Hand-over after Tuesday's visit

The customer builds arc welding cells for small steel frames and brackets. Hand welders can't keep up, and the fixtures are too crowded for the arms he has tried. He needs a floor-standing six-axis arc welding robot arm, complete with wire feed and torch. We should plan for 2,000 a year.

What it must do:
- Carry a 3 kg tool at 1,434 mm from the turning axis to the wrist centre. The tool's centre of mass lies up to 80 mm beyond the tool face and 40 mm off its axis.
- Move the three main axes at 180°/s or more and the three wrist axes at 360°/s or more.
- Turn through at least 300° on its foot, and twist the torch ±180° for round seams.
- Repeat a point within ±0.1 mm.
- Weld at 350 A, 60 % duty, which is what his power source gives.

What it must fit:
- Four M16 floor anchors on a 260 mm square.
- Three-phase 200 V, 1.5 kW. The amplifiers stand in a cabinet of their own.
- Clamps on both sides: the 400 mm of arm behind the wrist centre may be 210 mm wide at most, and no cable may hang loose beside forearm or wrist.
- A small hoist: 160 kg at most, with the welding gear.

The cell is full of spatter and grinding dust, and runs two shifts. No axis may drop when the power is cut, and the arm must still know its position after a three-month shutdown. Torches get knocked against clamps; a knock must stop the arm.

Our shop mills, turns, cuts and grinds gears, works sheet metal, welds, paints and assembles. Foundries, forges, moulders, platers, heat treaters and the usual makers of drives, bearings and electrical parts supply the rest.

# The design

**What full stretch asks of the shoulder**

The worst static case is the arm held out level. With estimated link masses, the shoulder carries 12 kg at 0.3 m, 22 kg at 0.66 m, 12 kg at 1.05 m, 4 kg at 1.34 m, 2 kg of cables at 0.8 m and the tool's 3 kg at 1.57 m. That makes 42.4 kg m × 9.81 = 416 N m. The tool is a small part of it; the arm mostly carries itself, so mass beyond the shoulder decides the design.

**Two links that fold freely**

Reach is 150 mm from turning axis to shoulder, 614 mm of lower arm, and √(200² + 640²) = 670 mm from elbow to wrist centre: 1,434 mm.

The elbow's motor and reducer could stand at the shoulder and work through a parallel rod. That would take 9 kg off the elbow and save 9 × 9.81 × 0.614 = 54 N m. But the rod limits how far the elbow folds, and adds two joints with play. I put the drive at the elbow, which then travels from −88° to 150°.

The lower arm hangs on one side of the head only. A fork would need a second bearing. Short of an overrun into the turn stop, the turn drive's peak of 860 N m is the largest tilting load on the shoulder reducer's own bearings, and they take 1,660 N m.

**A wire path through two joints**

A torch cable outside the forearm, 100 mm off the axis, would need π × 100 = 314 mm of slack for 180° of roll. That slack would hang among the clamps. So the cable runs along the roll axis, between two prongs of the upper arm, and out through the twist axis, with 50 mm bores in both. The feeder stands behind the elbow in line with the roll axis, so the cable is under 0.9 m long. A feeder on the floor would spare the shoulder about 30 N m, but would bring a long torch cable back up the arm.

This keeps motors off both axes. The roll motor sits 111 mm aside and drives a gear round the hollow shaft. The bend and twist motors lie crosswise, 305 and 373 mm behind the wrist centre, and drive by belts in the right and left prong. Over its belt covers the arm is 84 + 101.5 = 185.5 mm wide.

**Six drives against their loads**

The main axes have cycloidal reducers of 121:1, 120:1 and 101:1.
- Turn: about 54 kg m² at full stretch. The peak of 860 N m gives 16 rad/s², or 220°/s in 0.24 s. The rating is 275 N m.
- Shoulder: 416 N m of weight against 412 rated and 1,030 peak.
- Elbow: about 120 N m of weight against 230 rated and 610 peak.

The tool's centre of mass is 0.29 m from the bend axis, which makes 8.5 N m; the wrist itself adds about 3.
- Roll: about 12 N m against 17 rated, through a 50:1 strain wave gear and a 58:90 gear pair.
- Bend: about 12 N m against 15 rated, at 81:1.
- Twist: 3 × 9.81 × 0.04 = 1.2 N m against 3.7 rated. Belt, bevel and spur pairs give 15.8:1.

Each motor has a spring-applied brake. The shoulder's holds 12.7 × 120 = 1,524 N m.

**Taking the play out of the torch**

The roll pinion is split. Two springs of 239 N, 29 mm off its axis, press its halves against both flanks. At the joint that is 2 × 239 × 0.029 × 90/58 = 21.5 N m, above the rated 17, so the gear stays tight in normal work.

The twist wheel in the nose is only 10 mm wide, too narrow for such springs. It has a separate ring, turned against the pinion until 0.02 mm of play is left, and clamped. With 0.03 mm in the bevel pair, the flange has about 4 minutes of play, or ±0.04 mm at the wire tip.

**Castings where the shape is closed, bar and sheet elsewhere**

Base and turning head are cast iron: they are low and near the turning axis, where mass does little harm. Lower arm, elbow casing, upper arm and wrist are A356-T6. In iron they would weigh 2.7 times as much, and the shoulder has no such margin.

At 2,000 a year, sand casting with cores gives closed boxes without welding and straightening each one. It asks for 1° of draft and 2.5 mm of stock on milled faces. The lower arm is a box of about 90 × 90 mm with 7 mm walls, because it carries the turn's torque as torsion: 860 N m / (2 × 6,900 mm² × 7 mm) = 9 MPa in the plain box. Hand holes and cable mouths raise that to an estimated 80 MPa, against 165 of proof stress, so the hand holes are round with thickened rims, and the wall is thicker round the mouths. Fatigue is still open: sand-cast A356-T6 bears about 60 MPa reversed without end, so the weld cycle's peaks have to be counted and the mouths thickened to suit.

The belt covers are open dishes that draw straight off, so they are gravity die cast. Gears and shafts are 42CrMo4, turned, with hobbed teeth; the three motor input gears are case-hardened 16MnCr5. Flat covers and plates are cut by laser.

Reducers, motors, bearings, seals, belts, bevel gears, feeder, torch and shock sensor are bought.

**Cables that roll, swing and curl**

In the base, servo cables and welding leads roll in two opposite loops round a pedestal, which keeps 350 A away from the encoder lines. Two conduits side by side cross shoulder and elbow. The wrist's harness curls round a tube on the roll axis like a clock spring.

The current runs in two 35 mm² leads to the feeder, and on through six 10 mm² ropes in the torch cable. Terminal, feeder and torch stand on insulators, so none of it flows through bearings.

**Putting it together and getting back in**

The base stands on a trestle while the cable loops are laid in its open drum. The head comes down with its reducer and is screwed on from below. Shoulder drive, lower arm, the finished elbow casing and the finished upper arm follow, then the wrist's harness, the casing's back cover and the feeder. After that the long harnesses are led up the arm, the other covers closed and the torch fitted.

The turn stop is a soft steel blade, bolted on from outside. An overrun at full speed has ½ × 54 × 3.84² = about 400 J; the blade bends and is replaced. It gives way at 20 kN or more, 0.155 m off the turning axis: at least 3,100 N m, most of which tilts the shoulder reducer, though its bearings take 1,660. So the stop must yield at less force over a longer way. Kept to the shoulder's 1,660 N m, 400 J take 400 / 1,660 = 0.24 rad, or 14° of turn; kept to the 880 N m that the elbow reducer's bearings take, they need 0.45 rad, or 26°. That is 70 mm at the lug, and a thinner blade, only 59 mm long, would let it slip past. At 3,100 N m the lower arm's mouths could also see 80 × 3,100 / 860 = 288 MPa, and yield. How much of the stop's torque reaches the arm and each reducer in each pose, and what can yield that far between base and head, has to be worked out; it may cost more than the 20° of turn to spare at each end. The torch cable is a wear part and comes out through the flange.

**Verdict on the brief**

- 3 kg at 1,434 mm: the reach is met; the payload at full stretch is to be tested. By the estimated masses the shoulder needs 416 N m there, just above its rating of 412. That rating is for the reducer's life under its mean load, and the weight exceeds it at full stretch only. Starts and stops may take 1,030, which leaves 614 N m to speed up the arm, and at 80 % efficiency the motor holds 5.39 × 120 × 0.8 = 517 N m. So the reducer stays; its mean load is to be checked on a weld cycle.
- Speeds: met, with 200°/s against 180 on the slowest main axis and 410°/s against 360 on the slowest wrist axis.
- Turn and twist: ±200° of twist meets the ±180°. The turn's 300° is missed for now: the present stop leaves 340° but overloads the shoulder reducer, and a softer one that leaves 300° has to be worked out. With roll and twist both at their ends, the torch cable is wound by 150 + 200 = 350° over 0.81 m; its life there is to be tested.
- Repeatability ±0.1 mm: to be tested. Twist play alone takes ±0.04, and its ring must be set again after wear.
- 350 A at 60 %: equals 271 A continuous, or 4.5 A/mm² in the torch cable. Heating is to be tested.
- Anchors: met, four 18 mm holes on 260 mm.
- 1.5 kW: to be tested on a weld cycle. The motors' ratings add up to 2.05 kW, though they don't all work at once. Lifting the stretched arm at 200°/s, the shoulder alone takes 416 × 3.49 / 0.8 = 1.8 kW; the buyer must say if his supply bears such peaks, or that move has to be slowed to 165°/s, which is less than the 180 he asks for.
- Width: met, 185.5 mm of 210.
- No loose cable beside forearm or wrist: to be tested at both ends of the bend, where the torch cable bows in the open fork. A short sensor lead also shows at the torch; it needs a clip, which isn't in the model yet.
- Mass: met by estimate, 137 kg, with 23 kg to spare.
- No drop on power loss: met on every axis. The turn carries no weight; the brakes hold 1,524 N m against 416 at the shoulder, 4.5 × 101 = 454 against 120 at the elbow, 0.32 × 77.6 = 25 against 12 in roll, 0.32 × 81 = 26 against 12 in bend and 0.32 × 15.8 = 5 against 1.2 in twist. Bend and twist rely on their belts.
- Position memory: met. 4 Ah / 0.24 mA = 16,700 h; three months are 2,200.
- Knocked torch: the sensor opens the stop circuit; stopping distance is to be tested.
- Spatter, dust and two shifts: to be tested. The conduits are the weak spot. At the ends of travel they bend to an estimated 50 and 40 mm, tighter than the usual 81 mm. They are checked at each service and renewed with the harness, but that doesn't settle it: the holders must be moved or the loops lengthened until 81 mm is kept.
- 2,000 a year: not shown. The seats for reducers, main motors and roll bearing are jig-ground; the hours, and who grinds them, have to be worked out.

The softer turn stop, the sensor lead's clip and the conduits' wider bends are still missing from the model that follows; I won't release it until they are in.

design.py (build123d, millimetres) builds the pieces and their assembly, and ends with product, the parts list, where each made piece names the folder of its shop programs. Its other words: bodies: what moves as one, the first standing still; joins: how the copies of a body hold; joints: a tree, each at 0 in the pose drawn; couples: gears, screws, belts and cables; order: each copy with the way it comes from, and how far; show: about six seconds of the product at work; stands: false if it is held, hung or bolted down; mounted: what a wall, door or bench holds; part_of: the larger machine; yearly: how many are made in a year; spec: the ratings, loads, sizes and flows of such a product; turn: leaves its place by turning; drives: what moves each axis; tools: tool points with their payload; harnesses: wires and cables with their ends, holds and runs, cut to length; tolerances: datums, sizes and fits that matter, by piece. Part 1 of 6:

FILE: design.py
"""Six-axis arc welding robot, 3 kg at 1434 mm, with wire feeder and torch."""
import functools
import math
from typing import NamedTuple

from build123d import *


# ---- Axes. Each link has a frame of its own: x forward, y to the robot's left, z up in the home pose.
SHOULDER_OUT, SHOULDER_UP = 150, 450
LOWER_ARM_LENGTH, ELBOW_OFFSET, UPPER_ARM_LENGTH = 614, 200, 640
TWIST_OFFSET, FLANGE_OUT = 30, 200
POSE = {"turn": 6, "shoulder": -27, "elbow": 0, "roll": -16, "bend": -72, "twist": 0}
TRAVEL = {"turn": (-170, 170), "shoulder": (-90, 155), "elbow": (-88, 150), "roll": (-150, 150), "bend": (-135, 90), "twist": (-200, 200)}
SPEED = {"turn": 220, "shoulder": 200, "elbow": 220, "roll": 410, "bend": 410, "twist": 610}

BASE = Location()
HEAD = Rot(0, 0, POSE["turn"])
LOWER = HEAD * Pos(SHOULDER_OUT, 0, SHOULDER_UP) * Rot(0, POSE["shoulder"], 0)
CASING = LOWER * Pos(0, 0, LOWER_ARM_LENGTH) * Rot(0, -POSE["elbow"], 0)
UPPER = CASING * Pos(0, 0, ELBOW_OFFSET) * Rot(POSE["roll"], 0, 0)
WRIST = UPPER * Pos(UPPER_ARM_LENGTH, 0, 0) * Rot(0, -POSE["bend"], 0)
TOOL = WRIST * Pos(0, 0, TWIST_OFFSET) * Rot(POSE["twist"], 0, 0)

# ---- Shop standards
STOCK = 2.5  # on the machined faces of castings
GATE = 6.5  # thickness of a flat gate
DRAFT = math.tan(math.radians(1))
LEAD_IN = 0.5
PLAY = 0.02  # comes off a spigot or shaft that slides into its seat
GRIP = 0.02  # the interference of a pressed bearing ring or hub; small ball bearings take half, needle bearings in aluminium twice as much
NIP = 0.7  # a hub that clamps bearings stands this far off its shaft's end, more than their widths scatter
SHIM = 0.5  # shims are picked at assembly, from 0.1 to 1.2, and drawn at this size
HOME = 8  # each axis has a pair of pin holes or key slots that line up at its zero
PITCH = {3: 0.5, 4: 0.7, 5: 0.8, 6: 1.0, 8: 1.25, 10: 1.5, 16: 2.0}
CLEARANCE = {3: 3.4, 4: 4.5, 5: 5.5, 6: 6.6, 8: 9, 10: 11, 16: 18}
CAP_HEAD = {3: (5.5, 2.5), 4: (7, 3), 5: (8.5, 4), 6: (10, 5), 8: (13, 6), 10: (16, 8), 16: (24, 14)}  # ISO 4762: head, key
BUTTON_HEAD = {3: (5.7, 1.65, 2), 4: (7.6, 2.2, 2.5), 5: (9.5, 2.75, 3)}  # ISO 7380: head, height, key
COUNTERSUNK_HEAD = {6: (13.44, 4)}  # ISO 10642: head, key
COUNTERBORE = {3: 6.5, 4: 8, 5: 10, 6: 11, 8: 15, 10: 18, 16: 30}
KEY, KEY_SEAT, KEY_WAY = 3, 1.8, 1.4  # DIN 6885 3 x 3: width, depth in the shaft, depth in the hub
SMALL_KEY, SMALL_KEY_SEAT, SMALL_KEY_WAY = 2, 1.2, 1  # DIN 6885 2 x 2


# ---- Drawing aids
def facing(way, x=0.0, y=0.0, z=0.0):
    """A place whose own z points along +x, -x, +y, -y, +z or -z."""
    along = Vector(*[float(way[0] + "1") * (way[1] == k) for k in "xyz"])
    return Plane((x, y, z), x_dir=(0, 1, 0) if way[1] == "x" else (1, 0, 0), z_dir=along).location


def up(z):
    return Pos(0, 0, z)


def down(z):
    return Pos(0, 0, z) * Rot(180, 0, 0)


def polar(radius, angle):
    return radius * math.cos(math.radians(angle)), radius * math.sin(math.radians(angle))


def ring(diameter, count, start=0.0, step=None):
    return [polar(diameter / 2, start + k * (step or 360 / count)) for k in range(count)]


def corners(*points):
    """The circles (u, v, r) in the corners of an anticlockwise polygon of (u, v, radius); r is negative in a hollow corner."""
    circles = []
    for before, (u, v, r), after in zip(points[-1:] + points[:-1], points, points[1:] + points[:1]):
        here = Vector(u, v)
        a, b = (Vector(before[:2]) - here).normalized(), (Vector(after[:2]) - here).normalized()
        centre = here + (a + b) * (r / abs(a.cross(b).Z))
        circles.append((centre.X, centre.Y, math.copysign(r, b.cross(a).Z)))
    return circles


def oblong(u0, u1, v0, v1, r=0.0):
    return corners((u0, v0, r), (u1, v0, r), (u1, v1, r), (u0, v1, r))


def contour(circles, inset=0.0):
    """The outline of arcs and tangents that runs anticlockwise round circles (u, v, r)."""
    rounds = [(Vector(u, v), r - inset) for u, v, r in circles]
    if len(rounds) == 1:
        return Wire.make_circle(rounds[0][1], Plane(rounds[0][0]))
    pairs = list(zip(rounds, rounds[1:] + rounds[:1]))
    ways = [math.atan2((b - a).Y, (b - a).X) + math.asin((ra - rb) / (b - a).length) for (a, ra), (b, rb) in pairs]
    edges = []
    for ((a, ra), (b, rb)), come, go in zip(pairs, ways[-1:] + ways[:-1], ways):
        sweep = (go - come) % math.tau if ra > 0 else -((come - go) % math.tau)
        first, middle, last = (Vector(math.sin(t), -math.cos(t)) for t in (come, come + sweep / 2, go))
        if abs(ra) > 1e-6:
            edges.append(Edge.make_three_point_arc(a + first * ra, a + middle * ra, a + last * ra))
        edges.append(Edge.make_line(a + last * ra, b + last * rb))
    return Wire(edges)


def level(axis, at):
    """The sketch plane across an axis: (y, z) across x, (x, z) across y, (x, y) across z."""
    return {"x": Plane.YZ.offset(at), "y": Plane.XZ.offset(-at), "z": Plane.XY.offset(at)}[axis]


def pad(axis, circles, start, end, edge=(0, 0), draft=0.0, inset=0.0):
    """An outline drawn along an axis, narrowing by draft toward its end; edge: the radii at its start and end."""
    first = level(axis, start) * contour(circles, inset)
    if draft:
        solid = Solid.make_loft([first, level(axis, end) * contour(circles, inset + draft * abs(end - start))], ruled=True)
    else:
        solid = Solid.extrude(Face(first), level(axis, end).origin - level(axis, start).origin)
    for at, radius in zip((start, end), edge):
        if radius:
            rim = [e for e in solid.edges() if all(abs(tuple(e @ t)["xyz".index(axis)] - at) < 1e-4 for t in (0, 0.5, 1))]
            solid = solid.fillet(radius, rim)
    return solid


def rod(axis, u, v, diameter, start, end, **words):
    return pad(axis, [(u, v, diameter / 2)], start, end, **words)


def faired(rows, count):
    """Rows of sizes at even steps, on curves that pass through the given rows and never overshoot them."""
    steps = [math.hypot(b[0] - a[0], max(abs(v - u) for u, v in zip(a[1:5], b[1:5]))) for a, b in zip(rows, rows[1:])]
    rates = [[(v - u) / h for u, v in zip(a, b)] for a, b, h in zip(rows, rows[1:], steps)]
    slopes = [rates[0], *([2 * p * q / (p + q) if p * q > 0 else 0 for p, q in zip(a, b)] for a, b in zip(rates, rates[1:])), rates[-1]]
    out = []
    for i in range(count):
        s, k = i * sum(steps) / (count - 1), 0
        while k < len(steps) - 1 and s > steps[k]:
            s, k = s - steps[k], k + 1
        t, h = s / steps[k], steps[k]
        out.append([(1 + 2 * t) * (1 - t) ** 2 * a + t * (1 - t) ** 2 * h * p + t * t * (3 - 2 * t) * b + t * t * (t - 1) * h * q
                    for a, b, p, q in zip(rows[k], rows[k + 1], slopes[k], slopes[k + 1])])
    return out


class Turned(NamedTuple):
    """A piece of revolution from z = start: its steps outside and inside, each (diameter, z at which it ends)."""
    start: float
    outside: list
    inside: list = []
    chamfer: float = LEAD_IN
    taper: tuple = ()  # in place of the outside's first chamfer: how much smaller it starts across, and its length

    @property
    def end(self):
        return self.outside[-1][1]

    def side(self, inner):
        """The points (r, z) along the outside or the bore, with each proud corner chamfered."""
        steps, sign = (self.inside, -1) if inner else (self.outside, 1)
        if not steps:
            return [(0, self.start), (0, self.end)]
        other = self.outside if inner else self.inside or [(0, 0)]
        radii = [other[0][0] / 2, *(d / 2 for d, _ in steps), other[-1][0] / 2]
        stations, points = [self.start, *(z for _, z in steps)], []
        for before, r, after, z0, z1 in zip(radii, radii[1:], radii[2:], stations, stations[1:]):
            c0, c1 = (min(self.chamfer, (z1 - z0) / 4, max(sign * (r - beside), 0) / 3) * (r >= 4 or not inner) for beside in (before, after))
            points += [(r - sign * c0, z0), (r, z0 + c0)] if c0 else [(r, z0)]
            points += [(r, z1 - c1), (r - sign * c1, z1)] if c1 else [(r, z1)]
        if self.taper and not inner:
            points[:2] = [(radii[1] - self.taper[0] / 2, self.start), (radii[1], self.start + self.taper[1])]
        return points

    def section(self):
        return Face(Wire.make_polygon([(r, 0, z) for r, z in self.side(False) + self.side(True)[::-1]]))


def tube(bore, outside, start, end, chamfer=0.0):
    return Turned(start, [(outside, end)], [(bore, end)] if bore else [], chamfer)


class Cut(NamedTuple):
    """A machined feature, sunk from the plane of place along its -z, at each of spots."""
    kind: str  # drill, tap, ream, sink (flat-bottomed), pocket (round), seat (a round fit), groove (a ring), slot, face
    place: Location
    d: float
    depth: float
    spots: list = [(0, 0)]
    above: float = 0.0  # metal that stands over that plane
    cored: float = 0.0  # the diameter that is open before
    length: float = 0.0  # of a slot (between centres) or a face, along x; the width of a groove
    through: bool = False

    @property
    def drilled(self):
        """How deep the drill goes before a tap or reamer."""
        return self.depth + (0 if self.through else 2.5 * PITCH[self.d] if self.kind == "tap" else 1 if self.kind == "ream" else 0)

    @property
    def drill(self):
        return self.d - (PITCH[self.d] if self.kind == "tap" else 0.2 if self.kind == "ream" else 0)

    def solids(self):
        r, top = self.d / 2, self.above
        if self.kind == "face":
            shape = pad("z", oblong(-self.length / 2, self.length / 2, -r, r), -self.depth, top)
        elif self.kind == "slot":
            shape = pad("z", [(-self.length / 2, 0, r), (self.length / 2, 0, r)], -self.depth, top)
        elif self.kind == "groove":
            shape = Solid.revolve(tube(self.d - self.length, self.d + self.length, -self.depth, top).section(), 360, Axis.Z)
        else:
            wall = [(r + 3 * LEAD_IN, top), (r + 3 * LEAD_IN, 0), (r + LEAD_IN, 0), (r, -LEAD_IN)][0 if top else 2:] if self.kind == "seat" else [(r, top)]
            wall.append((r, -self.depth))
            if self.drilled > self.depth:
                r = self.drill / 2
                wall += [(r, -self.depth), (r, -self.drilled)]
            point = r * math.tan(math.radians(20)) * (self.kind in ("drill", "tap", "ream") and not self.through)
            shape = Solid.revolve(Face(Wire.make_polygon([(x, 0, z) for x, z in [(0, top), *wall, (0, -self.drilled - point)]])), 360, Axis.Z)
        return [shape.moved(self.place * Pos(*spot)) for spot in self.spots]


def chips(cuts):
    """All that the cuts take away."""
    return [solid for cut in cuts for solid in cut.solids()]


class Screws(NamedTuple):
    """A pattern of screws; grip is the length from under the head to where the thread begins."""
    size: int
    length: int
    grip: float
    spots: list = [(0, 0)]
    standard: str = "ISO4762"

    @property
    def flipped(self):
        """The pattern as seen from its other side."""
        return self._replace(spots=[(u, -v) for u, v in self.spots])

    def holes(self, seat, depth=None, sunk=0.0, above=0.0):
        """Clearance holes under the heads' seat, counterbored where that lies sunk in the piece."""
        hole = Cut("drill", seat, CLEARANCE[self.size], depth or self.grip, self.spots, above, through=True)
        return [Cut("sink", seat * up(sunk), COUNTERBORE[self.size], sunk, self.spots), hole] if sunk else [hole]

    def taps(self, mouth, through=0.0, above=0.0):
        return [Cut("tap", mouth, self.size, through or self.length - self.grip + 2 * PITCH[self.size], self.spots, above, through=bool(through))]


class Gear(NamedTuple):
    """Involute spur teeth, 20 degrees, with a tooth on +x."""
    module: float
    teeth: int
    start: float
    end: float
    backlash: float = 0.08

    @property
    def radius(self):
        return self.module * self.teeth / 2

    @property
    def tip(self):
        return self.module * (self.teeth + 2)

    def half_tooth(self, r):
        """Half a tooth's thickness at radius r, in degrees."""
        pressure = math.radians(20)
        there = math.acos(min(self.radius * math.cos(pressure) / r, 1))
        return math.degrees((math.pi * self.module / 2 - self.backlash) / (2 * self.radius) + math.tan(pressure) - pressure - math.tan(there) + there)

    def gaps(self):
        """What the hob takes away."""
        root, top, step = self.radius - 1.25 * self.module, self.tip / 2 + 0.2, 360 / self.teeth
        foot = max(root, self.radius * math.cos(math.radians(20)))
        flanks = [[polar(r, step / 2 + side * (step / 2 - self.half_tooth(r))) for r in (root, foot, (foot + top) / 2, top)] for side in (-1, 1)]
        edges = [Edge.make_line(flanks[0][k], flanks[1][k]) for k in (0, 3)] + [Edge.make_three_point_arc(*f[1:]) for f in flanks]
        gap = Solid.extrude(Face(Wire(edges + [Edge.make_line(*f[:2]) for f in flanks if foot > root])), (0, 0, self.end - self.start))
        return [gap.moved(up(self.start) * Rot(0, 0, k * step)) for k in range(self.teeth)]


def mesh_turn(gear, place, mate, mate_place):
    """How far a gear is turned in its place to mesh with its mate."""
    seen = Plane(place.inverse() * mate_place)
    bearing, mate_turn = (math.degrees(math.atan2(v.Y, v.X)) for v in (-seen.origin, seen.x_dir))
    return (bearing + 180 + (180 + (bearing - mate_turn) * mate.teeth) / gear.teeth) % (360 / gear.teeth)


class Dowel(NamedTuple):
    """A pin that clocks a joint; half of it stands on each side of the joint's face."""
    d: int
    length: int
    spot: tuple

    def hole(self, joint, side, through=0.0):
        """In the piece that lies toward side (1 or -1) along the joint's z."""
        mouth = joint * Pos(*self.spot) * (down(0) if side > 0 else up(0))
        return Cut("ream", mouth, self.d, through or self.length / 2 + 1, through=bool(through))


def keyway(bore, start, end, width=KEY, depth=KEY_WAY):
    return pad("z", oblong(0, bore / 2 + depth, -width / 2, width / 2), start, end)


def key_seat(diameter, start, end, width=KEY, depth=KEY_SEAT):
    """A shaft's key seat on +x, between the centres of its round ends."""
    return Cut("slot", facing("+x", diameter / 2, 0, (start + end) / 2) * Rot(0, 0, 90), width, depth, length=end - start)


# ---- Cycloidal reducers
class Reducer(NamedTuple):
    carrier: float
    case: float
    flange: float
    crank_teeth: int
    carrier_screws: Screws
    case_screws: Screws

    @property
    def crank_gear(self):
        return Gear(1, self.crank_teeth, 53.5, 61)

    @property
    def crank_out(self):
        return self.crank_gear.radius + INPUT_TEETH.radius

    @property
    def case_dowel(self):
        return Dowel(5, 12, (math.hypot(*self.case_screws.spots[0]), 0))


RING_PINS = 40
# The reducers' pilots and the roll bearing's seat are H7. Being wider than the boring head goes, they are jig-ground, and the motors' seats with them
SPIGOT_DEPTH, CASE_START, FLANGE_START, FLANGE_END, CASE_END, GEAR_ROOM, MOTOR_FACE = 5, 8, 20, 38, 52, 65, 103
TURN_REDUCER = Reducer(118, 136, 159, 54, Screws(10, 35, 20, ring(84, 6)), Screws(6, 30, 18, ring(148, 16, 11.25)))
SHOULDER_REDUCER = Reducer(118, 136, 159, 54, Screws(10, 35, 19, ring(86, 12, 15)), Screws(6, 45, 33, ring(148, 16, 157.5, 15) + ring(148, 4, 67.5, 15)))
ELBOW_REDUCER = Reducer(105, 123, 145, 45, Screws(10, 35, 17, ring(70, 3, -35, 35) + ring(70, 3, 145, 35)), Screws(6, 30, 18, ring(135, 16, 11.25)))
CARRIER_DOWEL, CARRIER_WASHER = Dowel(8, 20, (0, -31)), (10.5, 20, 2)  # the washers spread the elbow screws' 32 kN to 146 MPa
TURN_AXIS = facing("+z", z=118)  # in the base and the head
SHOULDER_AXIS = facing("-y", y=-43)  # in the lower arm
ELBOW_AXIS = facing("+y", y=-112)  # in the casing
SHOULDER = Pos(SHOULDER_OUT, 0, SHOULDER_UP)
ELBOW = up(LOWER_ARM_LENGTH)

# ---- Grease rooms. Each has an inlet and an outlet. Joint faces without an O-ring and the plugs' threads take liquid gasket, which isn't drawn
GREASE_PLUG = Screws(6, 8, 0)
CARRIER_RING, WIDE_CARRIER_RING, FACE_GROOVE, FACE_DEPTH = 44, 108, 3, 1.5  # O-rings under the carriers, between the grease and the way out


def carrier_groove(axis, diameter):
    return Cut("groove", axis, diameter, FACE_DEPTH, length=FACE_GROOVE)


def grease_port(mouth, wall, above):
    """A spot face, the plug's thread and a drilled way through the wall."""
    drilled = [Cut("drill", mouth, 4, wall, through=True), *GREASE_PLUG.taps(mouth)] if wall > 15 else GREASE_PLUG.taps(mouth, wall)
    return [Cut("sink", mouth, 14, 0, above=above), *drilled]


# ---- Servo motors; z runs from the flange's face along the shaft
class Motor(NamedTuple):
    square: float
    flange: float
    length: float
    spigot: float
    collar: tuple  # diameter, end
    shaft: tuple
    screws: Screws
    end_screw: int
    sockets: tuple  # z of the power and the encoder socket, which face -x


MAIN_MOTOR = Motor(100, 10, 150, 95, (20, 5), (16, 27), Screws(6, 20, 10, ring(115, 4, 45)), 5, (-70, -134))
SHOULDER_MOTOR = Motor(130, 12, 176, 110, (20, 5), (16, 27), Screws(8, 25, 12, ring(145, 4, 45)), 5, (-105, -160))
ROLL_MOTOR = Motor(60, 6, 78, 50, (10, 13), (8, 25), Screws(5, 16, 6, ring(70, 4, 45)), 3, (-30, -64))
WRIST_MOTOR = Motor(40, 6, 95, 30, (10, 4), (8, 25), Screws(4, 8, 3, ring(46, 2, 45)), 3, (-24, -80))
TURN_MOTOR_AT = TURN_AXIS * down(MOTOR_FACE)
SHOULDER_MOTOR_AT = SHOULDER * facing("-y", y=4)
ELBOW_MOTOR_AT = ELBOW_AXIS * down(MOTOR_FACE) * Rot(0, 0, 90)
MAIN_KEY, MAIN_KEY_WAY = 5, 2.3  # DIN 6885 5 x 5
INPUT_TEETH = Gear(1, 18, 41, 50)
INPUT_GEAR = Turned(5, [(28, 31), (15, 41), (INPUT_TEETH.tip, 50)], [(16, 28), (5.5, 50)])
LONG_INPUT_TEETH = Gear(1, 18, 100, 109)
LONG_INPUT_GEAR = Turned(5, [(28, 34), (22, 88), (15, 100), (INPUT_TEETH.tip, 109)], [(16, 28), (7, 60), (5.5, 109)])

# ---- Cable holders
# Two conduits cross shoulder and elbow, side by side along the joints' axes so that both bend alike: the wrist's cables next to the castings, the casing's outside them.
CONDUIT, CONDUIT_BORE, HOLDER_WIDTH, HOLDER_LENGTH, HOLDER_HEIGHT, HOLDER_TIERS = 23.4, 17, 31, 18, 56, (17, 42)
HOLDER_SCREWS, HOLDER_SLEEVE = Screws(5, 10, 3, [(0, -7), (0, 7)], "ISO7380"), (5.5, 8.5)  # two, so that it can't swivel; they bear on steel sleeves in the nylon
CLIP_WIDTH, CLIP_BAND, CLIP_TAB = 14, 2, 2
CLIP_SCREW = Screws(4, 10, CLIP_TAB)
WELD_CABLE, WRIST_CABLE, BATTERY = 22, 12, 19  # diameters that the clips close on
# Round the pedestal the cables roll in two opposite loops, each one braided bundle: servo cables on the left and welding leads on the right
LOOP_RADIUS, LOOP_BRIDGE, LOOP_ANGLES, SUPPORT_WIDTH, TIE_SLOT = 109, 24, (140, 220), 26, (4, 10)
BASE_SUPPORT, BASE_SUPPORT_SCREWS = (73, 132, 3), Screws(4, 10, 3, [(78.5, -7), (78.5, 7)])  # from and to radius, thickness
HEAD_SUPPORT, HEAD_SUPPORT_SCREWS = (86.5, 138, 162, 13), Screws(4, 10, 2, [(154, -7), (154, 7)])  # radii of tip, riser and foot; drop


def clip_reach(bundle):
    """From a clip's screw to the middle of its bundle, along the clip's y."""
    return bundle / 2 + CLIP_BAND + 6


# ---- Base
FOOT, FOOT_HEIGHT, DRUM, DRUM_TOP, BASE_WALL = 300, 16, 294, 173, 8
BOX_BACK, BOX_FRONT, BOX_TOP, BOX_SIDE, BOX_NECK, BOX_RIM = -235, -166, 140, 146, 112, 4
PEDESTAL, PEDESTAL_TOP, PEDESTAL_UNDER = 134, 123, 98
ANCHORS = Screws(16, 40, 15, [(x, y) for x in (-130, 130) for y in (-130, 130)])
CONNECTOR_FACE = facing("-x", BOX_BACK, 0, 71)
BACK_PANEL, BACK_WINDOW, MULLION, MULLION_AT, CONNECTOR_THICK = (276, 122), (240, 92), 17, -36.5, 4  # connector plate and battery lid lie side by side
CONNECTOR_PLATE_SCREWS, BATTERY_LID_SCREWS = (Screws(5, 12, CONNECTOR_THICK, [(u, v) for u in row for v in (-53, 53)]) for row in ((-27, 59, 130), (-130, -46)))
# The stop is a soft steel blade under a buffer, bolted on the base's back, where it lies open once the head is turned aside. An overrun at full speed and reach,
# 395 J, bends it 19 to 26 degrees at 20 to 28 kN, less than the lug and the screws bear; it is then renewed
STOP_SEAT, STOP_THICK, STOP_FOOT, STOP_ROOT, STOP_TIP, STOP_NECK, STOP_REACH = 145, 20, (24, 160), 22, 14, 51, 71
STOP_LUG_UNDER, HOME_PAD_TOP, BUFFER_WALL, BUFFER_STRETCH = 153, 150, 3, 0.2
TURN_STOP_AT, STOP_SCREWS = Pos(-219, 0, STOP_SEAT), Screws(10, 30, 15, [(0, y) for y in (-68, -37, 37, 68)])
TURN_STOP_CUTS = STOP_SCREWS.holes(up(STOP_SCREWS.grip), sunk=STOP_THICK - STOP_SCREWS.grip)
BASE_FLOOR, BOX_FLOOR, PEDESTAL_ROOT, DRAIN, DRAINS = 18, 10, 8, 20, (-106, 106)  # the drains lie where the floor bends least
BASE_SUPPORTS_AT = [Rot(0, 0, angle) * up(BASE_FLOOR + 3) for angle in LOOP_ANGLES]
GREASE_TUBE_UP = 48  # the turn reducer's spent grease leaves through its carrier, and by a tube to the connector plate
DRUM_PLUG, DRUM_PLUG_UP = Screws(5, 8, 0, standard="ISO7380"), 138
DRUM_PLUG_AT = Rot(0, 0, -50) * Pos(DRUM / 2 - DRAFT * (DRUM_PLUG_UP + STOCK), 0, DRUM_PLUG_UP) * Rot(0, 89, 0)
BASE_JIG_CUTS = DRUM_PLUG.taps(DRUM_PLUG_AT, 10, 0.5)
BASE_CUTS = [
    Cut("face", facing("-z", -45), FOOT + 6, 0, above=STOCK, length=400),
    Cut("drill", down(0), CLEARANCE[16], FOOT_HEIGHT, ANCHORS.spots, through=True),
    Cut("ream", down(0), 16, FOOT_HEIGHT, [(100, -132), (-100, 132)], through=True),
    Cut("ream", down(0), 12, FOOT_HEIGHT, [(-102, -132)], through=True),
    Cut("pocket", down(PEDESTAL_UNDER), 106, 0, above=STOCK),
    *TURN_REDUCER.carrier_screws.holes(down(PEDESTAL_UNDER), PEDESTAL_TOP + STOCK - PEDESTAL_UNDER),
    *GREASE_PLUG.taps(down(PEDESTAL_UNDER), PEDESTAL_TOP + STOCK - PEDESTAL_UNDER),
    *(cut for place in BASE_SUPPORTS_AT for cut in BASE_SUPPORT_SCREWS.taps(place * down(-place.position.Z), place.position.Z)),
    Cut("pocket", up(DRUM_TOP), DRUM + 4, 0, above=STOCK, cored=260),
    Cut("pocket", up(PEDESTAL_TOP), PEDESTAL + 6, 0, above=STOCK),
    Cut("seat", up(PEDESTAL_TOP), TURN_REDUCER.carrier, SPIGOT_DEPTH),
    carrier_groove(TURN_AXIS, CARRIER_RING), CARRIER_DOWEL.hole(TURN_AXIS, -1),
    Cut("face", TURN_STOP_AT * Rot(0, 0, 90), 63, 0, above=STOCK, length=STOP_FOOT[1] + 6), *STOP_SCREWS.taps(TURN_STOP_AT),
    Cut("slot", Pos(FOOT / 2, 0, HOME_PAD_TOP), HOME, 3, length=6),
    *(Cut("slot", CONNECTOR_FACE * Rot(0, 0, turn), 22, 0, [(0, side * (across / 2 - 10)) for side in (-1, 1)], BOX_RIM, length=along - 20)
      for turn, (along, across) in ((0, BACK_PANEL), (90, BACK_PANEL[::-1]))),
    Cut("slot", CONNECTOR_FACE * Pos(MULLION_AT, 0) * Rot(0, 0, 90), 22, 0, above=BOX_RIM, length=BACK_PANEL[1] - 22),
    *CONNECTOR_PLATE_SCREWS.taps(CONNECTOR_FACE), *BATTERY_LID_SCREWS.taps(CONNECTOR_FACE),
]

# ---- Turning head
DISC, DISC_UNDER, DISC_TOP, HEAD_WALL, WELL = 332, 176, 194, 7, 150
TOWER_RADIUS, TOWER_FACE, TURN_BOSS, LOOP_COVE = 100, -47, 167, 16
# z, back, front, right, left, and the corner radii at front right, front left and back
TOWER_ROWS = [(186, -80, 156, -150, 150, 136, 136, 50), (205, -76, 148, -140, 143, 120, 124, 48), (235, -66, 151, -128, 138, 92, 108, 44),
              (270, -46, 168, -108, 130, 66, 88, 38), (295, -26, 182, -76, 122, 38, 72, 32), (320, -2, 196, -53, 110, 18, 58, 26),
              (350, 30, 212, TOWER_FACE, 84, 10, 44, 20), (400, 54, 237, TOWER_FACE, 48, 8, 26, 12),
              *((SHOULDER_UP + rise, max(SHOULDER_OUT - half, 54) if rise > 0 else 54, SHOULDER_OUT + half, TOWER_FACE, left, 8, edge, 8)
                for (half, rise), left, edge in [(polar(TOWER_RADIUS, a), y, r) for a, y, r in
                                                 ((-15, 41, 18), (0, 38, 12), (15, 35, 10), (30, 29, 10), (45, 21, 10), (60, 15, 10), (70, 13, 10), (80, 12, 10))])]
HOOD_TOP = 260
HOOD = [(-70, -152, 14), (-70, 126, 14), (-140, 126, 14), (-184, 108, -28), (-192, 50, 26), (-78, -6, 150), (-146, -130, 22)]
SIDE_FACE = -172
SIDE_BOX = corners((-88, DISC_UNDER, 16), (44, DISC_UNDER, 20), (84, 284, 16), (52, 296, 6), (47, 346, 16), (12, 346, 24), (-64, 257, 14), (-88, 257, 15))
HOOD_SCREWS = Screws(5, 10, 2, [(-98, -152), (-156, -140), (-206, -70), (-221, 0), (-205, 62), (-143, 128), (-80, 132)])
SIDE_COVER_SCREWS = Screws(5, 10, 2, [(-79, 187), (33, 187), (69, 274), (6, 326), (-79, 247)], "ISO7380")
HEAD_SUPPORTS_AT = [Rot(0, 0, angle) * up(DISC_UNDER + 12) for angle in LOOP_ANGLES]
SHOULDER_HOME, ELBOW_HOME = (0, 106), (60, -54)  # x and z from their axes
SIDE_FLOOR = -115
HEAD_HOLDER_AT = facing("-y", -13, SIDE_FLOOR, 267) * Rot(0, 0, 20)  # deep in the side box, so that the conduits swing in its mouth
HEAD_MOUTH_AT = facing("-y", 26, SIDE_FLOOR, 297) * Rot(0, 0, 36)
TURN_INLET, SHOULDER_INLET_AT = GREASE_PLUG._replace(spots=[(-58, -20)]), facing("+z", SHOULDER_OUT, -7, 545)
TURN_MOTOR_SEAT = Cut("pocket", TURN_AXIS * up(MOTOR_FACE), 138, 0, above=STOCK)
TURN_SEATS = [Cut("seat", TURN_AXIS * down(FLANGE_END), TURN_REDUCER.case, GEAR_ROOM - FLANGE_END, cored=70),
              Cut("seat", TURN_AXIS * down(GEAR_ROOM), MAIN_MOTOR.spigot, MOTOR_FACE - GEAR_ROOM + STOCK + 1)]
SHOULDER_CARRIER_SEAT = Cut("seat", SHOULDER * SHOULDER_AXIS * up(SPIGOT_DEPTH), SHOULDER_REDUCER.carrier, SPIGOT_DEPTH, cored=38)
SHOULDER_MOTOR_SEAT = Cut("seat", SHOULDER_MOTOR_AT * down(0), SHOULDER_MOTOR.spigot, 28, cored=38)
# The robot is lifted by its shipping bracket, a beam with two eyes that bridges the turn motor on these bosses; folded, its weight lies over them
LIFTING_BOSS, LIFTING_FACE, LIFTING_SCREWS = 28, 356, Screws(10, 30, 12, ring(184, 2, -90))
DOG_HOLES = ring(312, 3, -45, 15) + ring(312, 7, 15, 15)  # threads in the rim, for dogs with which the user limits the turn
HEAD_CUTS = [
    Cut("pocket", TURN_AXIS * down(FLANGE_END), 172, 0, above=STOCK, cored=128),
    *TURN_SEATS, *TURN_REDUCER.case_screws.taps(TURN_AXIS * down(FLANGE_END)),
    Cut("tap", down(DISC_UNDER), 6, DISC_TOP - DISC_UNDER, [(x, -y) for x, y in DOG_HOLES], through=True),
    TURN_REDUCER.case_dowel.hole(TURN_AXIS * up(FLANGE_END), 1), Cut("slot", Pos(156, 0) * down(STOP_LUG_UNDER), HOME, 3, length=18),
    *(cut for place in HEAD_SUPPORTS_AT for cut in HEAD_SUPPORT_SCREWS.taps(place * down(-12), 12)),
    TURN_MOTOR_SEAT,
    *MAIN_MOTOR.screws.taps(TURN_AXIS * down(GEAR_ROOM), MOTOR_FACE - GEAR_ROOM),  # open to the grease: the screws' thread lock seals them
    *TURN_INLET.flipped.taps(TURN_AXIS * down(GEAR_ROOM), MOTOR_FACE - GEAR_ROOM),
    *HOOD_SCREWS.taps(up(HOOD_TOP)), *grease_port(SHOULDER_INLET_AT, 41, 4),
    Cut("sink", up(LIFTING_FACE), LIFTING_BOSS + 2, 0, LIFTING_SCREWS.spots, STOCK), *LIFTING_SCREWS.taps(up(LIFTING_FACE)),
    Cut("pocket", SHOULDER * SHOULDER_AXIS * up(SPIGOT_DEPTH), 140, 0, above=STOCK, cored=38),
    SHOULDER_CARRIER_SEAT,
    carrier_groove(SHOULDER * SHOULDER_AXIS, WIDE_CARRIER_RING), CARRIER_DOWEL.hole(SHOULDER * SHOULDER_AXIS, -1),
    Cut("face", facing("-y", 0, SIDE_FACE, 260), 180, 0, above=STOCK, length=190),
    *SIDE_COVER_SCREWS.taps(facing("-y", y=SIDE_FACE)),
    *HOLDER_SCREWS.taps(HEAD_HOLDER_AT),
    Cut("pocket", SHOULDER_MOTOR_AT * down(0), 172, 0, above=STOCK, cored=102),
    SHOULDER_MOTOR_SEAT,
    *SHOULDER_MOTOR.screws.taps(SHOULDER_MOTOR_AT * down(0)),
    *SHOULDER_REDUCER.carrier_screws.holes(SHOULDER * SHOULDER_AXIS * down(-19)),
    Cut("ream", SHOULDER * facing("-y", y=TOWER_FACE), HOME, 18, [SHOULDER_HOME], through=True),
]

# ---- Lower arm
ARM_OUT, ARM_IN, ARM_WALL = -185, -95, 7
SHOULDER_HUB, SHOULDER_HUB_FACE, SHOULDER_HUB_RIM = 178, -117, -54
ELBOW_HUB, ELBOW_HUB_FACE = 126, -135
# z, half width, outer face, inner face, corner radius
LOWER_ARM_ROWS = [(25, 80, -113, -60, 6), (50, 71, -119, -60, 8), (75, 62, -133, -62, 10), (110, 53, -162, -72, 12), (160, 47, -183, -89, 12),
                  (205, 45, ARM_OUT, ARM_IN, 12), (300, 45, ARM_OUT, ARM_IN, 12), (440, 45, ARM_OUT, ARM_IN, 12), (485, 45, -183, ARM_IN, 12),
                  (530, 49, -166, -90, 12), (572, 55, -146, -92, 10), (612, 59, -132, -106, 7)]
ARM_HOLDERS_AT = [facing("+y", 0, ARM_OUT + 14, z) * Rot(0, 0, -90) for z in (260, 380)]
# The arm carries the turn's torque as torsion, so its box stays closed but for a round
ARM_WINDOW, ARM_RIM, ARM_RIM_DEPTH, ARM_LID = 54, 84, 17, 78
LOWER_MOUTH, UPPER_MOUTH, MOUTH_RAMP = [(0, 22, 56), (0, 142, 27)], [(0, 488, 23), (0, 600, 47)], 47
LOWER_MOUTH_ROWS = [(118, 50, -150, -76, 14), (160, 47, -175, -89, 12)]  # the core draws back here, so the outer wall swells round the lower mouth
ARM_LIDS_AT = [facing("+y", 0, ARM_IN - 1, place.position.Z) for place in ARM_HOLDERS_AT]
ARM_LID_SCREWS = Screws(4, 8, 2, ring(68, 4), "ISO7380")  # along and across the arm, where torsion leaves the rim unstressed
CLAMP_PLATE = (84, 38, 4)
CLAMP_PLATES_AT = [facing("-y", 0, ARM_OUT + 1, 202), facing("-y", 0, ARM_OUT + 1, 397) * Rot(0, 0, 180)]
CLAMP_PLATE_SCREWS = Screws(6, 12, CLAMP_PLATE[2], [(-33, -11), (33, -11)])
SHOULDER_PLUG_AT = facing("-y", 43, SHOULDER_HUB_FACE, -12)
ELBOW_PLUG_AT, BLANKING_SCREW_AT = (ELBOW * facing("-y", x, ELBOW_HUB_FACE, z) for x, z in ((0, 0), (12, 42)))
PLATE_CLIPS_AT = [Pos(side * clip_reach(WELD_CABLE), 4, CLAMP_PLATE[2]) * Rot(0, 0, turn) for side, turn in ((1, 90), (-1, -75))]  # the upper one leads the cable behind the conduits
ARM_HOME_AT = facing("+y", SHOULDER_HOME[0], -74, SHOULDER_HOME[1])
KIDNEY_FLOOR = ELBOW * ELBOW_AXIS * down(CARRIER_WASHER[2] - ELBOW_REDUCER.carrier_screws.grip)  # two recesses, each round three of the elbow's screws
SHOULDER_SEAT = Cut("seat", SHOULDER_AXIS * down(FLANGE_END), SHOULDER_REDUCER.case, 16, cored=128)
LOWER_ARM_CUTS = [
    Cut("pocket", facing("+y", y=SHOULDER_HUB_RIM), SHOULDER_HUB + 4, 0, above=STOCK, cored=150),
    Cut("pocket", facing("+y", y=SHOULDER_HUB_RIM), 163, 27, cored=128),
    SHOULDER_SEAT,
    Cut("pocket", SHOULDER_AXIS * down(GEAR_ROOM), 20, 4, above=1),
    Cut("pocket", ELBOW * ELBOW_AXIS * up(SPIGOT_DEPTH), 156, 0, above=30),
    Cut("seat", ELBOW * ELBOW_AXIS * up(SPIGOT_DEPTH), ELBOW_REDUCER.carrier, SPIGOT_DEPTH),
    carrier_groove(ELBOW * ELBOW_AXIS, CARRIER_RING), CARRIER_DOWEL.hole(ELBOW * ELBOW_AXIS, -1),
    SHOULDER_REDUCER.case_dowel.hole(SHOULDER_AXIS * up(FLANGE_END), 1),
    Cut("pocket", ARM_HOME_AT, 14, 0, above=7), Cut("ream", ARM_HOME_AT, HOME, 10),
    Cut("ream", ELBOW * facing("-y", y=-122), HOME, 18, [ELBOW_HOME], through=True),
    *(cut for place in ARM_LIDS_AT for cut in (Cut("pocket", place, ARM_LID + 2, 0, above=4, cored=ARM_WINDOW - 2), *ARM_LID_SCREWS.taps(place))),
    *(cut for place in ARM_HOLDERS_AT for cut in HOLDER_SCREWS.taps(place)),
    *SHOULDER_REDUCER.case_screws.holes(SHOULDER_AXIS * up(FLANGE_END + 33), sunk=4),
    *(Cut("slot", KIDNEY_FLOOR * Rot(0, 0, angle + 90), 22, 0, [(0, 33.4)], 9, length=21) for angle in (-17.5, 17.5, 162.5, 197.5)),
    *ELBOW_REDUCER.carrier_screws.holes(KIDNEY_FLOOR, 15),
    *GREASE_PLUG.taps(SHOULDER_PLUG_AT, 9), *GREASE_PLUG.taps(ELBOW_PLUG_AT, 23), *GREASE_PLUG.taps(BLANKING_SCREW_AT),
    *(Cut("slot", place, CLAMP_PLATE[1] + 2, 0, above=1.5, length=80) for place in CLAMP_PLATES_AT),
    *(Cut("sink", place, 6, 1, [tuple(clip.position)[:2]]) for place, clip in zip(CLAMP_PLATES_AT, PLATE_CLIPS_AT)),  # room for the clip screws' tips
    *(cut for place in CLAMP_PLATES_AT for cut in CLAMP_PLATE_SCREWS.taps(place)),
]

# ---- Roll drive
ROLL_AXIS = facing("+x", z=ELBOW_OFFSET)
ROLL_TEETH, PINION_TEETH, SPRUNG_TEETH = Gear(1.5, 90, 120, 133), Gear(1.5, 58, 120, 126.5), Gear(1.5, 58, 126.5, 133)
ROLL_DRIVE_ANGLE = -47
ROLL_DRIVE = polar(ROLL_TEETH.radius + PINION_TEETH.radius, ROLL_DRIVE_ANGLE)
ROLL_DRIVE_AXIS = ROLL_AXIS * Pos(*ROLL_DRIVE)
CASING_BACK, CASING_FRONT, ROLL_BEARING_START, ROLL_BEARING_END, ARM_ROOT = 72, 148, 138, 154, 177
PASSAGE = 50  # for the torch cable, through roll and twist axis
WIRE_WAY, WIRE_WAY_AT = 16, (0, -40)
UPPER_ARM_SCREWS = Screws(6, 55, ARM_ROOT - 133, ring(84, 9, -50, 35))
ROLL_GEAR_SCREWS = Screws(4, 10, 5, [polar(42, a) for a in (-32.5, 37.5, 142.5, 212.5)])
ROLL_FLANGE_SCREWS = Screws(5, 16, 6, ring(182, 8))
ROLL_HOUSING_SCREWS = Screws(5, 16, 8, ring(103, 6, 30))
ROLL_PLATE_SCREWS = Screws(5, 30, 22, ring(76, 4, 20))
ROLL_SPLINE_SCREWS = Screws(3, 12, 6.5, ring(54, 12, 15))
ROLL_CUP_SCREWS = Screws(4, 12, 5.2, ring(17, 6))
COLLAR_SCREWS = Screws(4, 16, 9.5, ring(56, 2, 90), "ISO7380")
ROOT_DOWEL = Dowel(5, 12, polar(42, -67))
ROLL_SHAFT = Turned(135, [(64 - 2 * PLAY, ROLL_BEARING_START), (110, ROLL_BEARING_END + SHIM), (118, 156), (130, ARM_ROOT), (60 - PLAY, 180)], [(54, 150), (PASSAGE, 180)])
ROLL_SHAFT_CUTS = [*UPPER_ARM_SCREWS.holes(up(ARM_ROOT), ARM_ROOT - 138), Cut("drill", up(ARM_ROOT), WIRE_WAY, ARM_ROOT - 138, [WIRE_WAY_AT], through=True),
                   *ROLL_GEAR_SCREWS.taps(down(138) * Rot(0, 0, 180)), ROOT_DOWEL.hole(up(ARM_ROOT), -1),
                   Cut("groove", up(ARM_ROOT), 110, 17, length=12), Cut("drill", up(ARM_ROOT), 11, 26, ring(82, 8, -32.5, 35))]  # these two lighten it
ROLL_GEAR = Turned(104, [(110, 120), (ROLL_TEETH.tip, 133), (118, 138)], [(100, 133), (64, 138)])
ROLL_GEAR_CUTS = [*UPPER_ARM_SCREWS.holes(up(138), 5), *ROLL_GEAR_SCREWS.holes(up(138)), Cut("drill", Pos(0, -1, 138), WIRE_WAY, 5, [WIRE_WAY_AT], through=True)]
GUIDE_TUBE = Turned(64, [(56, 76), (62, 135), (54.08, 149)], [(PASSAGE, 149)])
# The wrist harness is tied on the anchor's bridge from the casing's open back; a new tie is pushed in along the channel under it.
GUIDE_TUBE_TURN, TIE_ANCHOR_AT, TIE_ANCHOR, TIE_BRIDGE = 325, facing("+x", 30, 0, 93) * Rot(0, 0, 90), (-11, 28, 14), 11
TIE_ANCHOR_SCREWS = Screws(4, 6, 2, [(13.5, 0), (22.5, 0)], "ISO7380")
GUIDE_TUBE_CUTS = [Cut("slot", TIE_ANCHOR_AT, 18, 0, [(8, 0)], 1.2, length=34), Cut("slot", TIE_ANCHOR_AT, 8, 1.9, [(-7, 0)], length=24), *TIE_ANCHOR_SCREWS.taps(TIE_ANCHOR_AT, 5.2)]
ROLL_FLANGE = Turned(ROLL_BEARING_END + SHIM, [(145 - PLAY, 156), (194, 165), (170, 175)], [(136, 167), (142, 175)], 0.8)
ROLL_FLANGE_CUTS = [*ROLL_FLANGE_SCREWS.holes(up(162), sunk=3), Cut("slot", Pos(-82, 0, ROLL_FLANGE.end), HOME, 2, length=8)]
# The flexspline's screws draw the pinion's two bearings toward the web between them; a shim under the front one just takes up the balls' play
PINION_BEARING_START = 108
ROLL_HOUSING = Turned(64, [(114, CASING_BACK), (92 - PLAY, 84), (60, 117)], [(60, 66), (47, 92), (42 - GRIP, 101), (38, PINION_BEARING_START - SHIM), (47, 117)])
ROLL_HOUSING_CUTS = [*ROLL_HOUSING_SCREWS.holes(down(64)), *ROLL_PLATE_SCREWS.flipped.taps(down(64)), *ROLL_SPLINE_SCREWS.taps(down(66)),
                     Cut("drill", facing("-x", -30, 0, 88), 5, 7, through=True)]  # grease passes here from the strain wave gear to the spur gears
GASKET, GASKET_SEAT = (41, 49, 2), 46.1  # the motor seats metal on metal, and the end of its spigot squeezes the gasket by a fifth
ROLL_MOTOR_PLATE = Turned(42, [(88, 64)], [(ROLL_MOTOR.spigot, GASKET_SEAT), (20, GASKET_SEAT + 5), (16, 54), (60, 64)])
ROLL_INLET_AT, ROLL_OUTLET_OUT = facing("+x", 43, 0, 56), 26
ROLL_MOTOR_PLATE_CUTS = [*ROLL_PLATE_SCREWS.flipped.holes(down(42)), *ROLL_MOTOR.screws.taps(down(42)), *grease_port(ROLL_INLET_AT, 15.5, 1)]
ROLL_MOTOR_AT = ROLL_DRIVE_AXIS * up(ROLL_MOTOR_PLATE.start)
# Two springs of 239 N set the halves of the pinion against both flanks, with 21 N m at the joint: more than the drive's rated torque.
SPRING_OUT, SPRING_D, SPRING_WIRE, SPRING_COILS, SPRING_FITTED, SPRING_FREE, SPRING_PIN = 29, 10, 2, 4, 16, 19, 4
SPRING_PINS = [(SPRING_OUT, (SPRING_FITTED + SPRING_PIN) / 2), (-SPRING_OUT, -(SPRING_FITTED + SPRING_PIN) / 2)]
PINION_HALF, PINION_WEB, SPRING_PIN_LENGTH = 9, 72, 14
SPRING_POCKET, SPRING_PIN_PROUD = 5.4, 5.2  # from the halves' joint face: the springs lie free in their pockets, and each pin spans a whole end coil
SPRING_PIN_BED = 1  # the pocket's end wall cradles the back of its own pin this deep, so that the spring can't tilt the pin
COLLAR_PLAY = 0.5  # under the collars' heads, more than the lengths scatter: they never clamp the sprung half
# A fitter's pin in these holes holds the halves in line while they go into mesh, and is drawn out through the grease outlet.
LINE_UP = Dowel(4, 0, polar(ROLL_OUTLET_OUT, 55))


def spring_pockets(face):
    """Each half of the split pinion holds half of both springs, with room for their free length, and the pin behind one end of each; its holes are drilled first, from the back."""
    width = SPRING_D + 2
    short = (width - SPRING_PIN) / 2 + SPRING_PIN_BED
    return [Cut("drill", face * down(-PINION_HALF), SPRING_PIN, PINION_HALF, [(x, -y) for x, y in SPRING_PINS], through=True),
            Cut("slot", face * Rot(0, 0, 90), width, SPRING_POCKET, [(side * short / 2, side * SPRING_OUT) for side in (1, -1)], length=SPRING_FITTED + SPRING_PIN - short)]

ROLL_PINION = Turned(88, [(10 - PLAY / 2, 92.2), (25, 101), (30 + GRIP / 2, 117), (35, 117.7), (PINION_WEB, 120), (PINION_TEETH.tip, 126.5), (20 - 2 * PLAY, 135)])
ROLL_PINION_CUTS = [*spring_pockets(up(126.5)), *COLLAR_SCREWS.taps(up(126.5), PINION_HALF), *ROLL_CUP_SCREWS.taps(down(92.2)), LINE_UP.hole(up(126.5), -1, PINION_HALF)]
SPRUNG_PINION = Turned(126.5, [(SPRUNG_TEETH.tip, 133), (PINION_WEB, 126.5 + PINION_HALF)], [(20, 126.5 + PINION_HALF)])
PINION_COLLAR = Turned(126.5, [(7, 133.1), (12, 136)], [(4.3, 136)], 0.3)
COLLAR_POCKET = SPRUNG_PINION.end - PINION_COLLAR.outside[0][1] + COLLAR_PLAY
SPRUNG_PINION_CUTS = [*spring_pockets(down(126.5)), Cut("drill", down(126.5), 7.8, PINION_HALF, COLLAR_SCREWS.spots, through=True),
                      LINE_UP.hole(up(126.5), 1, PINION_HALF), Cut("pocket", up(SPRUNG_PINION.end), 13.5, COLLAR_POCKET, COLLAR_SCREWS.spots)]

# ---- Elbow casing
CASING_SIDE, CASING_WALL, ROLL_DRUM, LOBE, ELBOW_DRUM = -143, 6, 212, 118, 152
LOBE_AT = (ROLL_DRIVE[0], ELBOW_OFFSET + ROLL_DRIVE[1])
CASING_OUTLINE = [(-134, 100, 14), (-60, 74, -12), (-20, 76, 20), (*LOBE_AT, LOBE / 2), (127, 186, -20), (0, ELBOW_OFFSET, ROLL_DRUM / 2), (-108, 290, -26), (-134, 250, 14)]
CASING_BREAST = [(98, 25, 20), (CASING_FRONT - 31, 62, 30), (CASING_FRONT - 15, 112, 14), (88, 112, 14)]
CASING_NECK = [(0, 0, ELBOW_DRUM / 2), *CASING_BREAST, (52, 84, -18)]
CASING_CHIN = [(86, 20, 14), *CASING_BREAST]
CABLE_COVER = corners((126, 84, 10), (148, 112, 12), (148, 264, 12), (73, 264, 12), (73, 196, 20), (84, 136, 20))
CABLE_COVER_HEIGHT, COVER_WALL = 62, 3.5
CABLE_COVER_AT = facing("-y", y=CASING_SIDE)
CABLE_COVER_SCREWS = Screws(4, 12, 5, [(80, 257), (141, 257), (81, 184)])
COVER_MOUTH_AT = Pos(115, 134) * Rot(0, 0, 44)
CASING_HOLDER_AT, CASING_WINDOW = CABLE_COVER_AT * Pos(121, 170) * Rot(0, 0, 62), oblong(90, 136, 192, 246, 10)
# The back wall carries the arm's moment into the neck, so it is twice as thick round the motor leads' window, which lies below the edge of the milled face
NECK_WINDOW, NECK_WINDOW_RIM = oblong(-6, 28, 64, 85, 10), oblong(-30, 40, 52, 120, 14)  # y, z
BACK_COVER_SCREWS = Screws(5, 10, 2, [polar(98, a) for a in (5, 55, 105)])
BRACKET_SCREWS = Screws(6, 16, 7, [polar(98, a) for a in (132, 228, 262)])
CASING_CLIP_AT = ROLL_AXIS * Rot(0, 0, 178) * Pos(68, 0, 0) * down(92) * Rot(0, 0, -90)
ROLL_OUTLET_AT = ROLL_DRIVE_AXIS * Pos(*polar(ROLL_OUTLET_OUT, -81), CASING_FRONT - 0.5)
NECK_CLIP_AT = facing("+y", 48, -3, 59) * Rot(0, 0, 168)  # holds the leads of the elbow and roll motors
EARTH_SCREW = Screws(4, 8, 1)
CASING_EARTHS_AT = [CABLE_COVER_AT * Pos(x, 253) for x in (120, 100)]
ELBOW_INLET_AT = ELBOW_AXIS * Pos(-58, 0, MOTOR_FACE - 4)
CASING_PAD_TOP, ARM_PAD_TOP, USER_SCREWS = 311, 66, Screws(6, 12, 3)  # pads with threads for the user's equipment
CASING_JIG_CUTS = USER_SCREWS._replace(spots=[(124, -42), (124, 42)]).taps(up(CASING_PAD_TOP))
ROLL_SEAT = Cut("seat", ROLL_AXIS * up(156), 145, 156 - ROLL_BEARING_START, cored=130)
ELBOW_SEATS = [Cut("seat", ELBOW_AXIS * down(FLANGE_END), ELBOW_REDUCER.case, GEAR_ROOM - FLANGE_END, cored=70),
               Cut("seat", ELBOW_AXIS * down(GEAR_ROOM), MAIN_MOTOR.spigot, MOTOR_FACE - GEAR_ROOM + STOCK + 1)]
CASING_CUTS = [
    Cut("pocket", ROLL_AXIS * up(156), 200, 0, above=STOCK, cored=130),
    ROLL_SEAT,
    Cut("pocket", ROLL_AXIS * up(ROLL_BEARING_START), 140, 22, cored=108),
    Cut("seat", ROLL_AXIS * up(116), 122, 8, cored=108),
    *ROLL_FLANGE_SCREWS.taps(ROLL_AXIS * up(156)),
    Cut("face", ROLL_AXIS * Pos(0, 3) * down(CASING_BACK), ROLL_DRUM + 16, 0, above=STOCK + GATE, length=300),
    Cut("pocket", ROLL_DRIVE_AXIS * down(CASING_BACK), LOBE + 2, 0, above=STOCK, cored=84),
    Cut("seat", ROLL_DRIVE_AXIS * down(CASING_BACK), 92, 67, cored=0),
    *ROLL_HOUSING_SCREWS.taps(ROLL_DRIVE_AXIS * down(CASING_BACK)),
    *(cut for screws in (BACK_COVER_SCREWS, BRACKET_SCREWS) for cut in screws.flipped.taps(ROLL_AXIS * down(CASING_BACK))),
    *CLIP_SCREW.taps(CASING_CLIP_AT),
    Cut("pocket", ELBOW_AXIS * down(FLANGE_END), ELBOW_DRUM + 2, 0, above=STOCK, cored=114),
    *ELBOW_SEATS, *ELBOW_REDUCER.case_screws.taps(ELBOW_AXIS * down(FLANGE_END)),
    Cut("face", CABLE_COVER_AT * Pos(110, 175), 190, 0, above=2 * STOCK + 1, length=90),
    *CABLE_COVER_SCREWS.taps(CABLE_COVER_AT), *HOLDER_SCREWS.taps(CASING_HOLDER_AT),
    Cut("pocket", ELBOW_AXIS * up(MOTOR_FACE), 138, 0, above=STOCK, cored=74),
    *MAIN_MOTOR.screws.taps(ELBOW_AXIS * up(MOTOR_FACE)),
    *grease_port(ELBOW_INLET_AT, MOTOR_FACE - 4 - GEAR_ROOM, 4), *grease_port(ROLL_OUTLET_AT, 8.5, 0.5),
    ELBOW_REDUCER.case_dowel.hole(ELBOW_AXIS * up(FLANGE_END), 1), Cut("ream", facing("-y", y=-73), HOME, 12, [ELBOW_HOME], through=True),
    *CLIP_SCREW.taps(NECK_CLIP_AT), *(cut for place in CASING_EARTHS_AT for cut in EARTH_SCREW.taps(place)),
]

# ---- Wrist drives
BELT_PITCH, BELT_WIDTH, BELT_BACK, PITCH_LINE = 4.5, 6, 1.1, 0.38
GROOVE, GROOVE_FLOOR, GROOVE_DEPTH, GROOVE_TIP = 3.1, 1.8, 1.6, 0.48  # S4.5M: width at the mouth and at the floor, depth, tip radius
BEND_GROOVES, TWIST_MOTOR_GROOVES, TWIST_GROOVES = 20, 18, 60
BEND_BELT, TWIST_BELT = (158, BEND_GROOVES, BEND_GROOVES), (207, TWIST_MOTOR_GROOVES, TWIST_GROOVES)  # teeth of belt, motor's pulley and driven pulley
WRIST_MOTOR_DROP, BELT_OUT = 56, 22.5


def pulley_diameter(grooves):
    return round(grooves * BELT_PITCH / math.pi - 2 * PITCH_LINE, 2)


def belt_span(teeth, driving, driven):
    """The distance between the motor's pulley and the driven one."""
    free = (teeth - (driven + driving) / 2) * BELT_PITCH / 4
    return free + math.sqrt(free ** 2 - ((driven - driving) * BELT_PITCH / math.pi) ** 2 / 8)


class Grooves(NamedTuple):
    """A pulley's teeth, with flared flanks and rounded tips."""
    teeth: int
    start: float
    end: float

    def gaps(self):
        r, step = pulley_diameter(self.teeth) / 2, 360 / self.teeth
        half = [(r + 1, GROOVE / 2, 0), (*polar(r + 0.05, 0.48 * step), 0), (*polar(r - 0.04, math.degrees(GROOVE / 2 / r)), GROOVE_TIP), (r - GROOVE_DEPTH, GROOVE_FLOOR / 2, 0)]
        gap = pad("z", corners(*half, *((u, -v, radius) for u, v, radius in half[::-1])), self.start, self.end)
        return [gap.moved(Rot(0, 0, k * step)) for k in range(self.teeth)]


WRIST_POINT = Pos(UPPER_ARM_LENGTH, 0, 0)
BEND_AXIS, TWIST_INPUT_AXIS = facing("-y"), facing("+y")
BEND_MOTOR_AT, TWIST_MOTOR_AT = (facing(way, UPPER_ARM_LENGTH - math.sqrt(span ** 2 - WRIST_MOTOR_DROP ** 2), y, -WRIST_MOTOR_DROP) for way, y, span in
                                 (("-y", -52, belt_span(*BEND_BELT)), ("+y", 69, belt_span(*TWIST_BELT))))
MOTOR_PLATE, MOTOR_PLATE_SLIDE = (86, 44, 3), 4
MOTOR_PLATE_SCREWS = Screws(4, 16, 3.8, [(-34, 0), (34, 0)])
MOTOR_HUB_END, ROLL_HUB_END = 25.2, 67.2
BEND_MOTOR_PULLEY, TWIST_MOTOR_PULLEY = (Turned(14, [(16, 17.3), (rim, 18.5), (pulley_diameter(grooves), 26.5)], [(8, MOTOR_HUB_END), (13, 26.5)], 0.3)
                                         for grooves, rim in ((BEND_GROOVES, 33), (TWIST_MOTOR_GROOVES, 30)))
FLYWHEEL, PULLEY_SPACER = tube(8, 36, 4, 14, 0.3), tube(8, 16, 4, 14, 0.3)
BEND_PULLEY = Turned(67, [(18, 70.8), (pulley_diameter(BEND_GROOVES), 78), (33, 79.2)], [(10, 75.2), (15, 79.2)], 0.3)
TWIST_PULLEY = Turned(86, [(20, 87.5), (pulley_diameter(TWIST_GROOVES), 95), (90, 96.2)], [(10, 92.7), (72, 96.2)], 0.3)
TWIST_PULLEY_CUTS = [Cut("drill", down(87.5), 16, 5.2, ring(46, 6, 30), through=True)]
BEND_SPLINE_SCREWS = Screws(4, 16, 8, ring(51, 4, 45))
BEND_HAT_SCREWS, BEND_HAT_SEAT = Screws(4, 10, 6.5, ring(66, 9, 10)), 65  # their heads lie flush with the housing, as both strands of the belt pass over them
BEND_HOUSING_SCREWS = Screws(4, 12, 3, ring(87, 4, 45))
# The bend input shaft stands between the pilot bearing in the wrist and its bearing in this housing; a shim behind the latter leaves it 0.05 to 0.1 of end play
BEND_BEARING_END = 67
BEND_HOUSING = Turned(58.5, [(78 - PLAY, 66), (95, 69)], [(28 - GRIP / 2, BEND_BEARING_END + SHIM), (24, 69)])
BEND_INLET = GREASE_PLUG._replace(spots=[polar(22, -55)])
BEND_HOUSING_CUTS = [*BEND_HAT_SCREWS.holes(up(BEND_HAT_SEAT), sunk=BEND_HOUSING.end - BEND_HAT_SEAT), *BEND_HOUSING_SCREWS.holes(up(69)), *BEND_INLET.taps(up(69), 10.5),
                     Cut("pocket", up(69), 30, 3.4, [(53, 0)])]
BEND_SHAFT = Turned(33, [(8, 38), (10 + 1.5 * GRIP, 52), (18, 60), (15, 66.8), (10 - PLAY, 75)], [], 0.3)
SHAFT_END_SCREW = Screws(4, 8, 1.2, standard="ISO7380")
BEND_SHAFT_CUTS = [*SHAFT_END_SCREW.taps(up(75)), key_seat(10, 42.5, 47.5), key_seat(10, 69.5, 76)]
BEND_SPACER = tube(60.1, 66, 40, 44, 0.3)  # faced to suit at assembly: it sets the wrist's end play
TWIST_HOUSING_SCREWS = Screws(4, 10, 3.5, ring(72, 6))
TWIST_HOUSING = Turned(62, [(55 - PLAY, 71), (60 - PLAY, 79), (84, 84)], [(40, 66), (24 - GRIP / 2, 73), (21, 78), (24 - GRIP / 2, 84)])
TWIST_HOUSING_CUTS = [*TWIST_HOUSING_SCREWS.holes(up(82.5), sunk=1.5), Cut("tap", up(84), 4, 5, ring(72, 2, 90), through=True)]  # the threads jack it out
# The bevel pair comes lapped, and is shimmed to 0.03 of backlash. The spur pair is hobbed to 0.09, and its wheel is in two halves: the take-up ring is turned against
# the pinion until 0.02 is left, and clamped there by six screws, which hold 50 N m. That leaves 4 minutes at the flange, or +-0.04 at the wire's tip, and is set anew after wear.
LAPPED, HOBBED, TWIST_PLAY = 0.015, 0.045, 0.02
TWIST_PINION_TEETH, TWIST_TEETH = Gear(1, 26, 146, 156, HOBBED), Gear(1, 82, 151, 156, HOBBED)
TAKE_UP_TEETH = TWIST_TEETH._replace(start=TWIST_PINION_TEETH.start, end=TWIST_TEETH.start)
TAKE_UP = math.degrees((2 * HOBBED - TWIST_PLAY) / TWIST_TEETH.radius)
TWIST_SHAFT_OUT = round(math.sqrt((TWIST_PINION_TEETH.radius + TWIST_TEETH.radius) ** 2 - TWIST_OFFSET ** 2), 2)
TWIST_SHAFT_AXIS, TWIST_AXIS = facing("+x", y=TWIST_SHAFT_OUT), facing("+x", z=TWIST_OFFSET)


class Bevel(NamedTuple):
    """A bevel gear; front and back are counted from the apex."""
    teeth: int
    bore: float
    hub: float
    front: float
    back: float
    key: tuple


BEVEL_MODULE, BEVEL_FACE = 1, 5
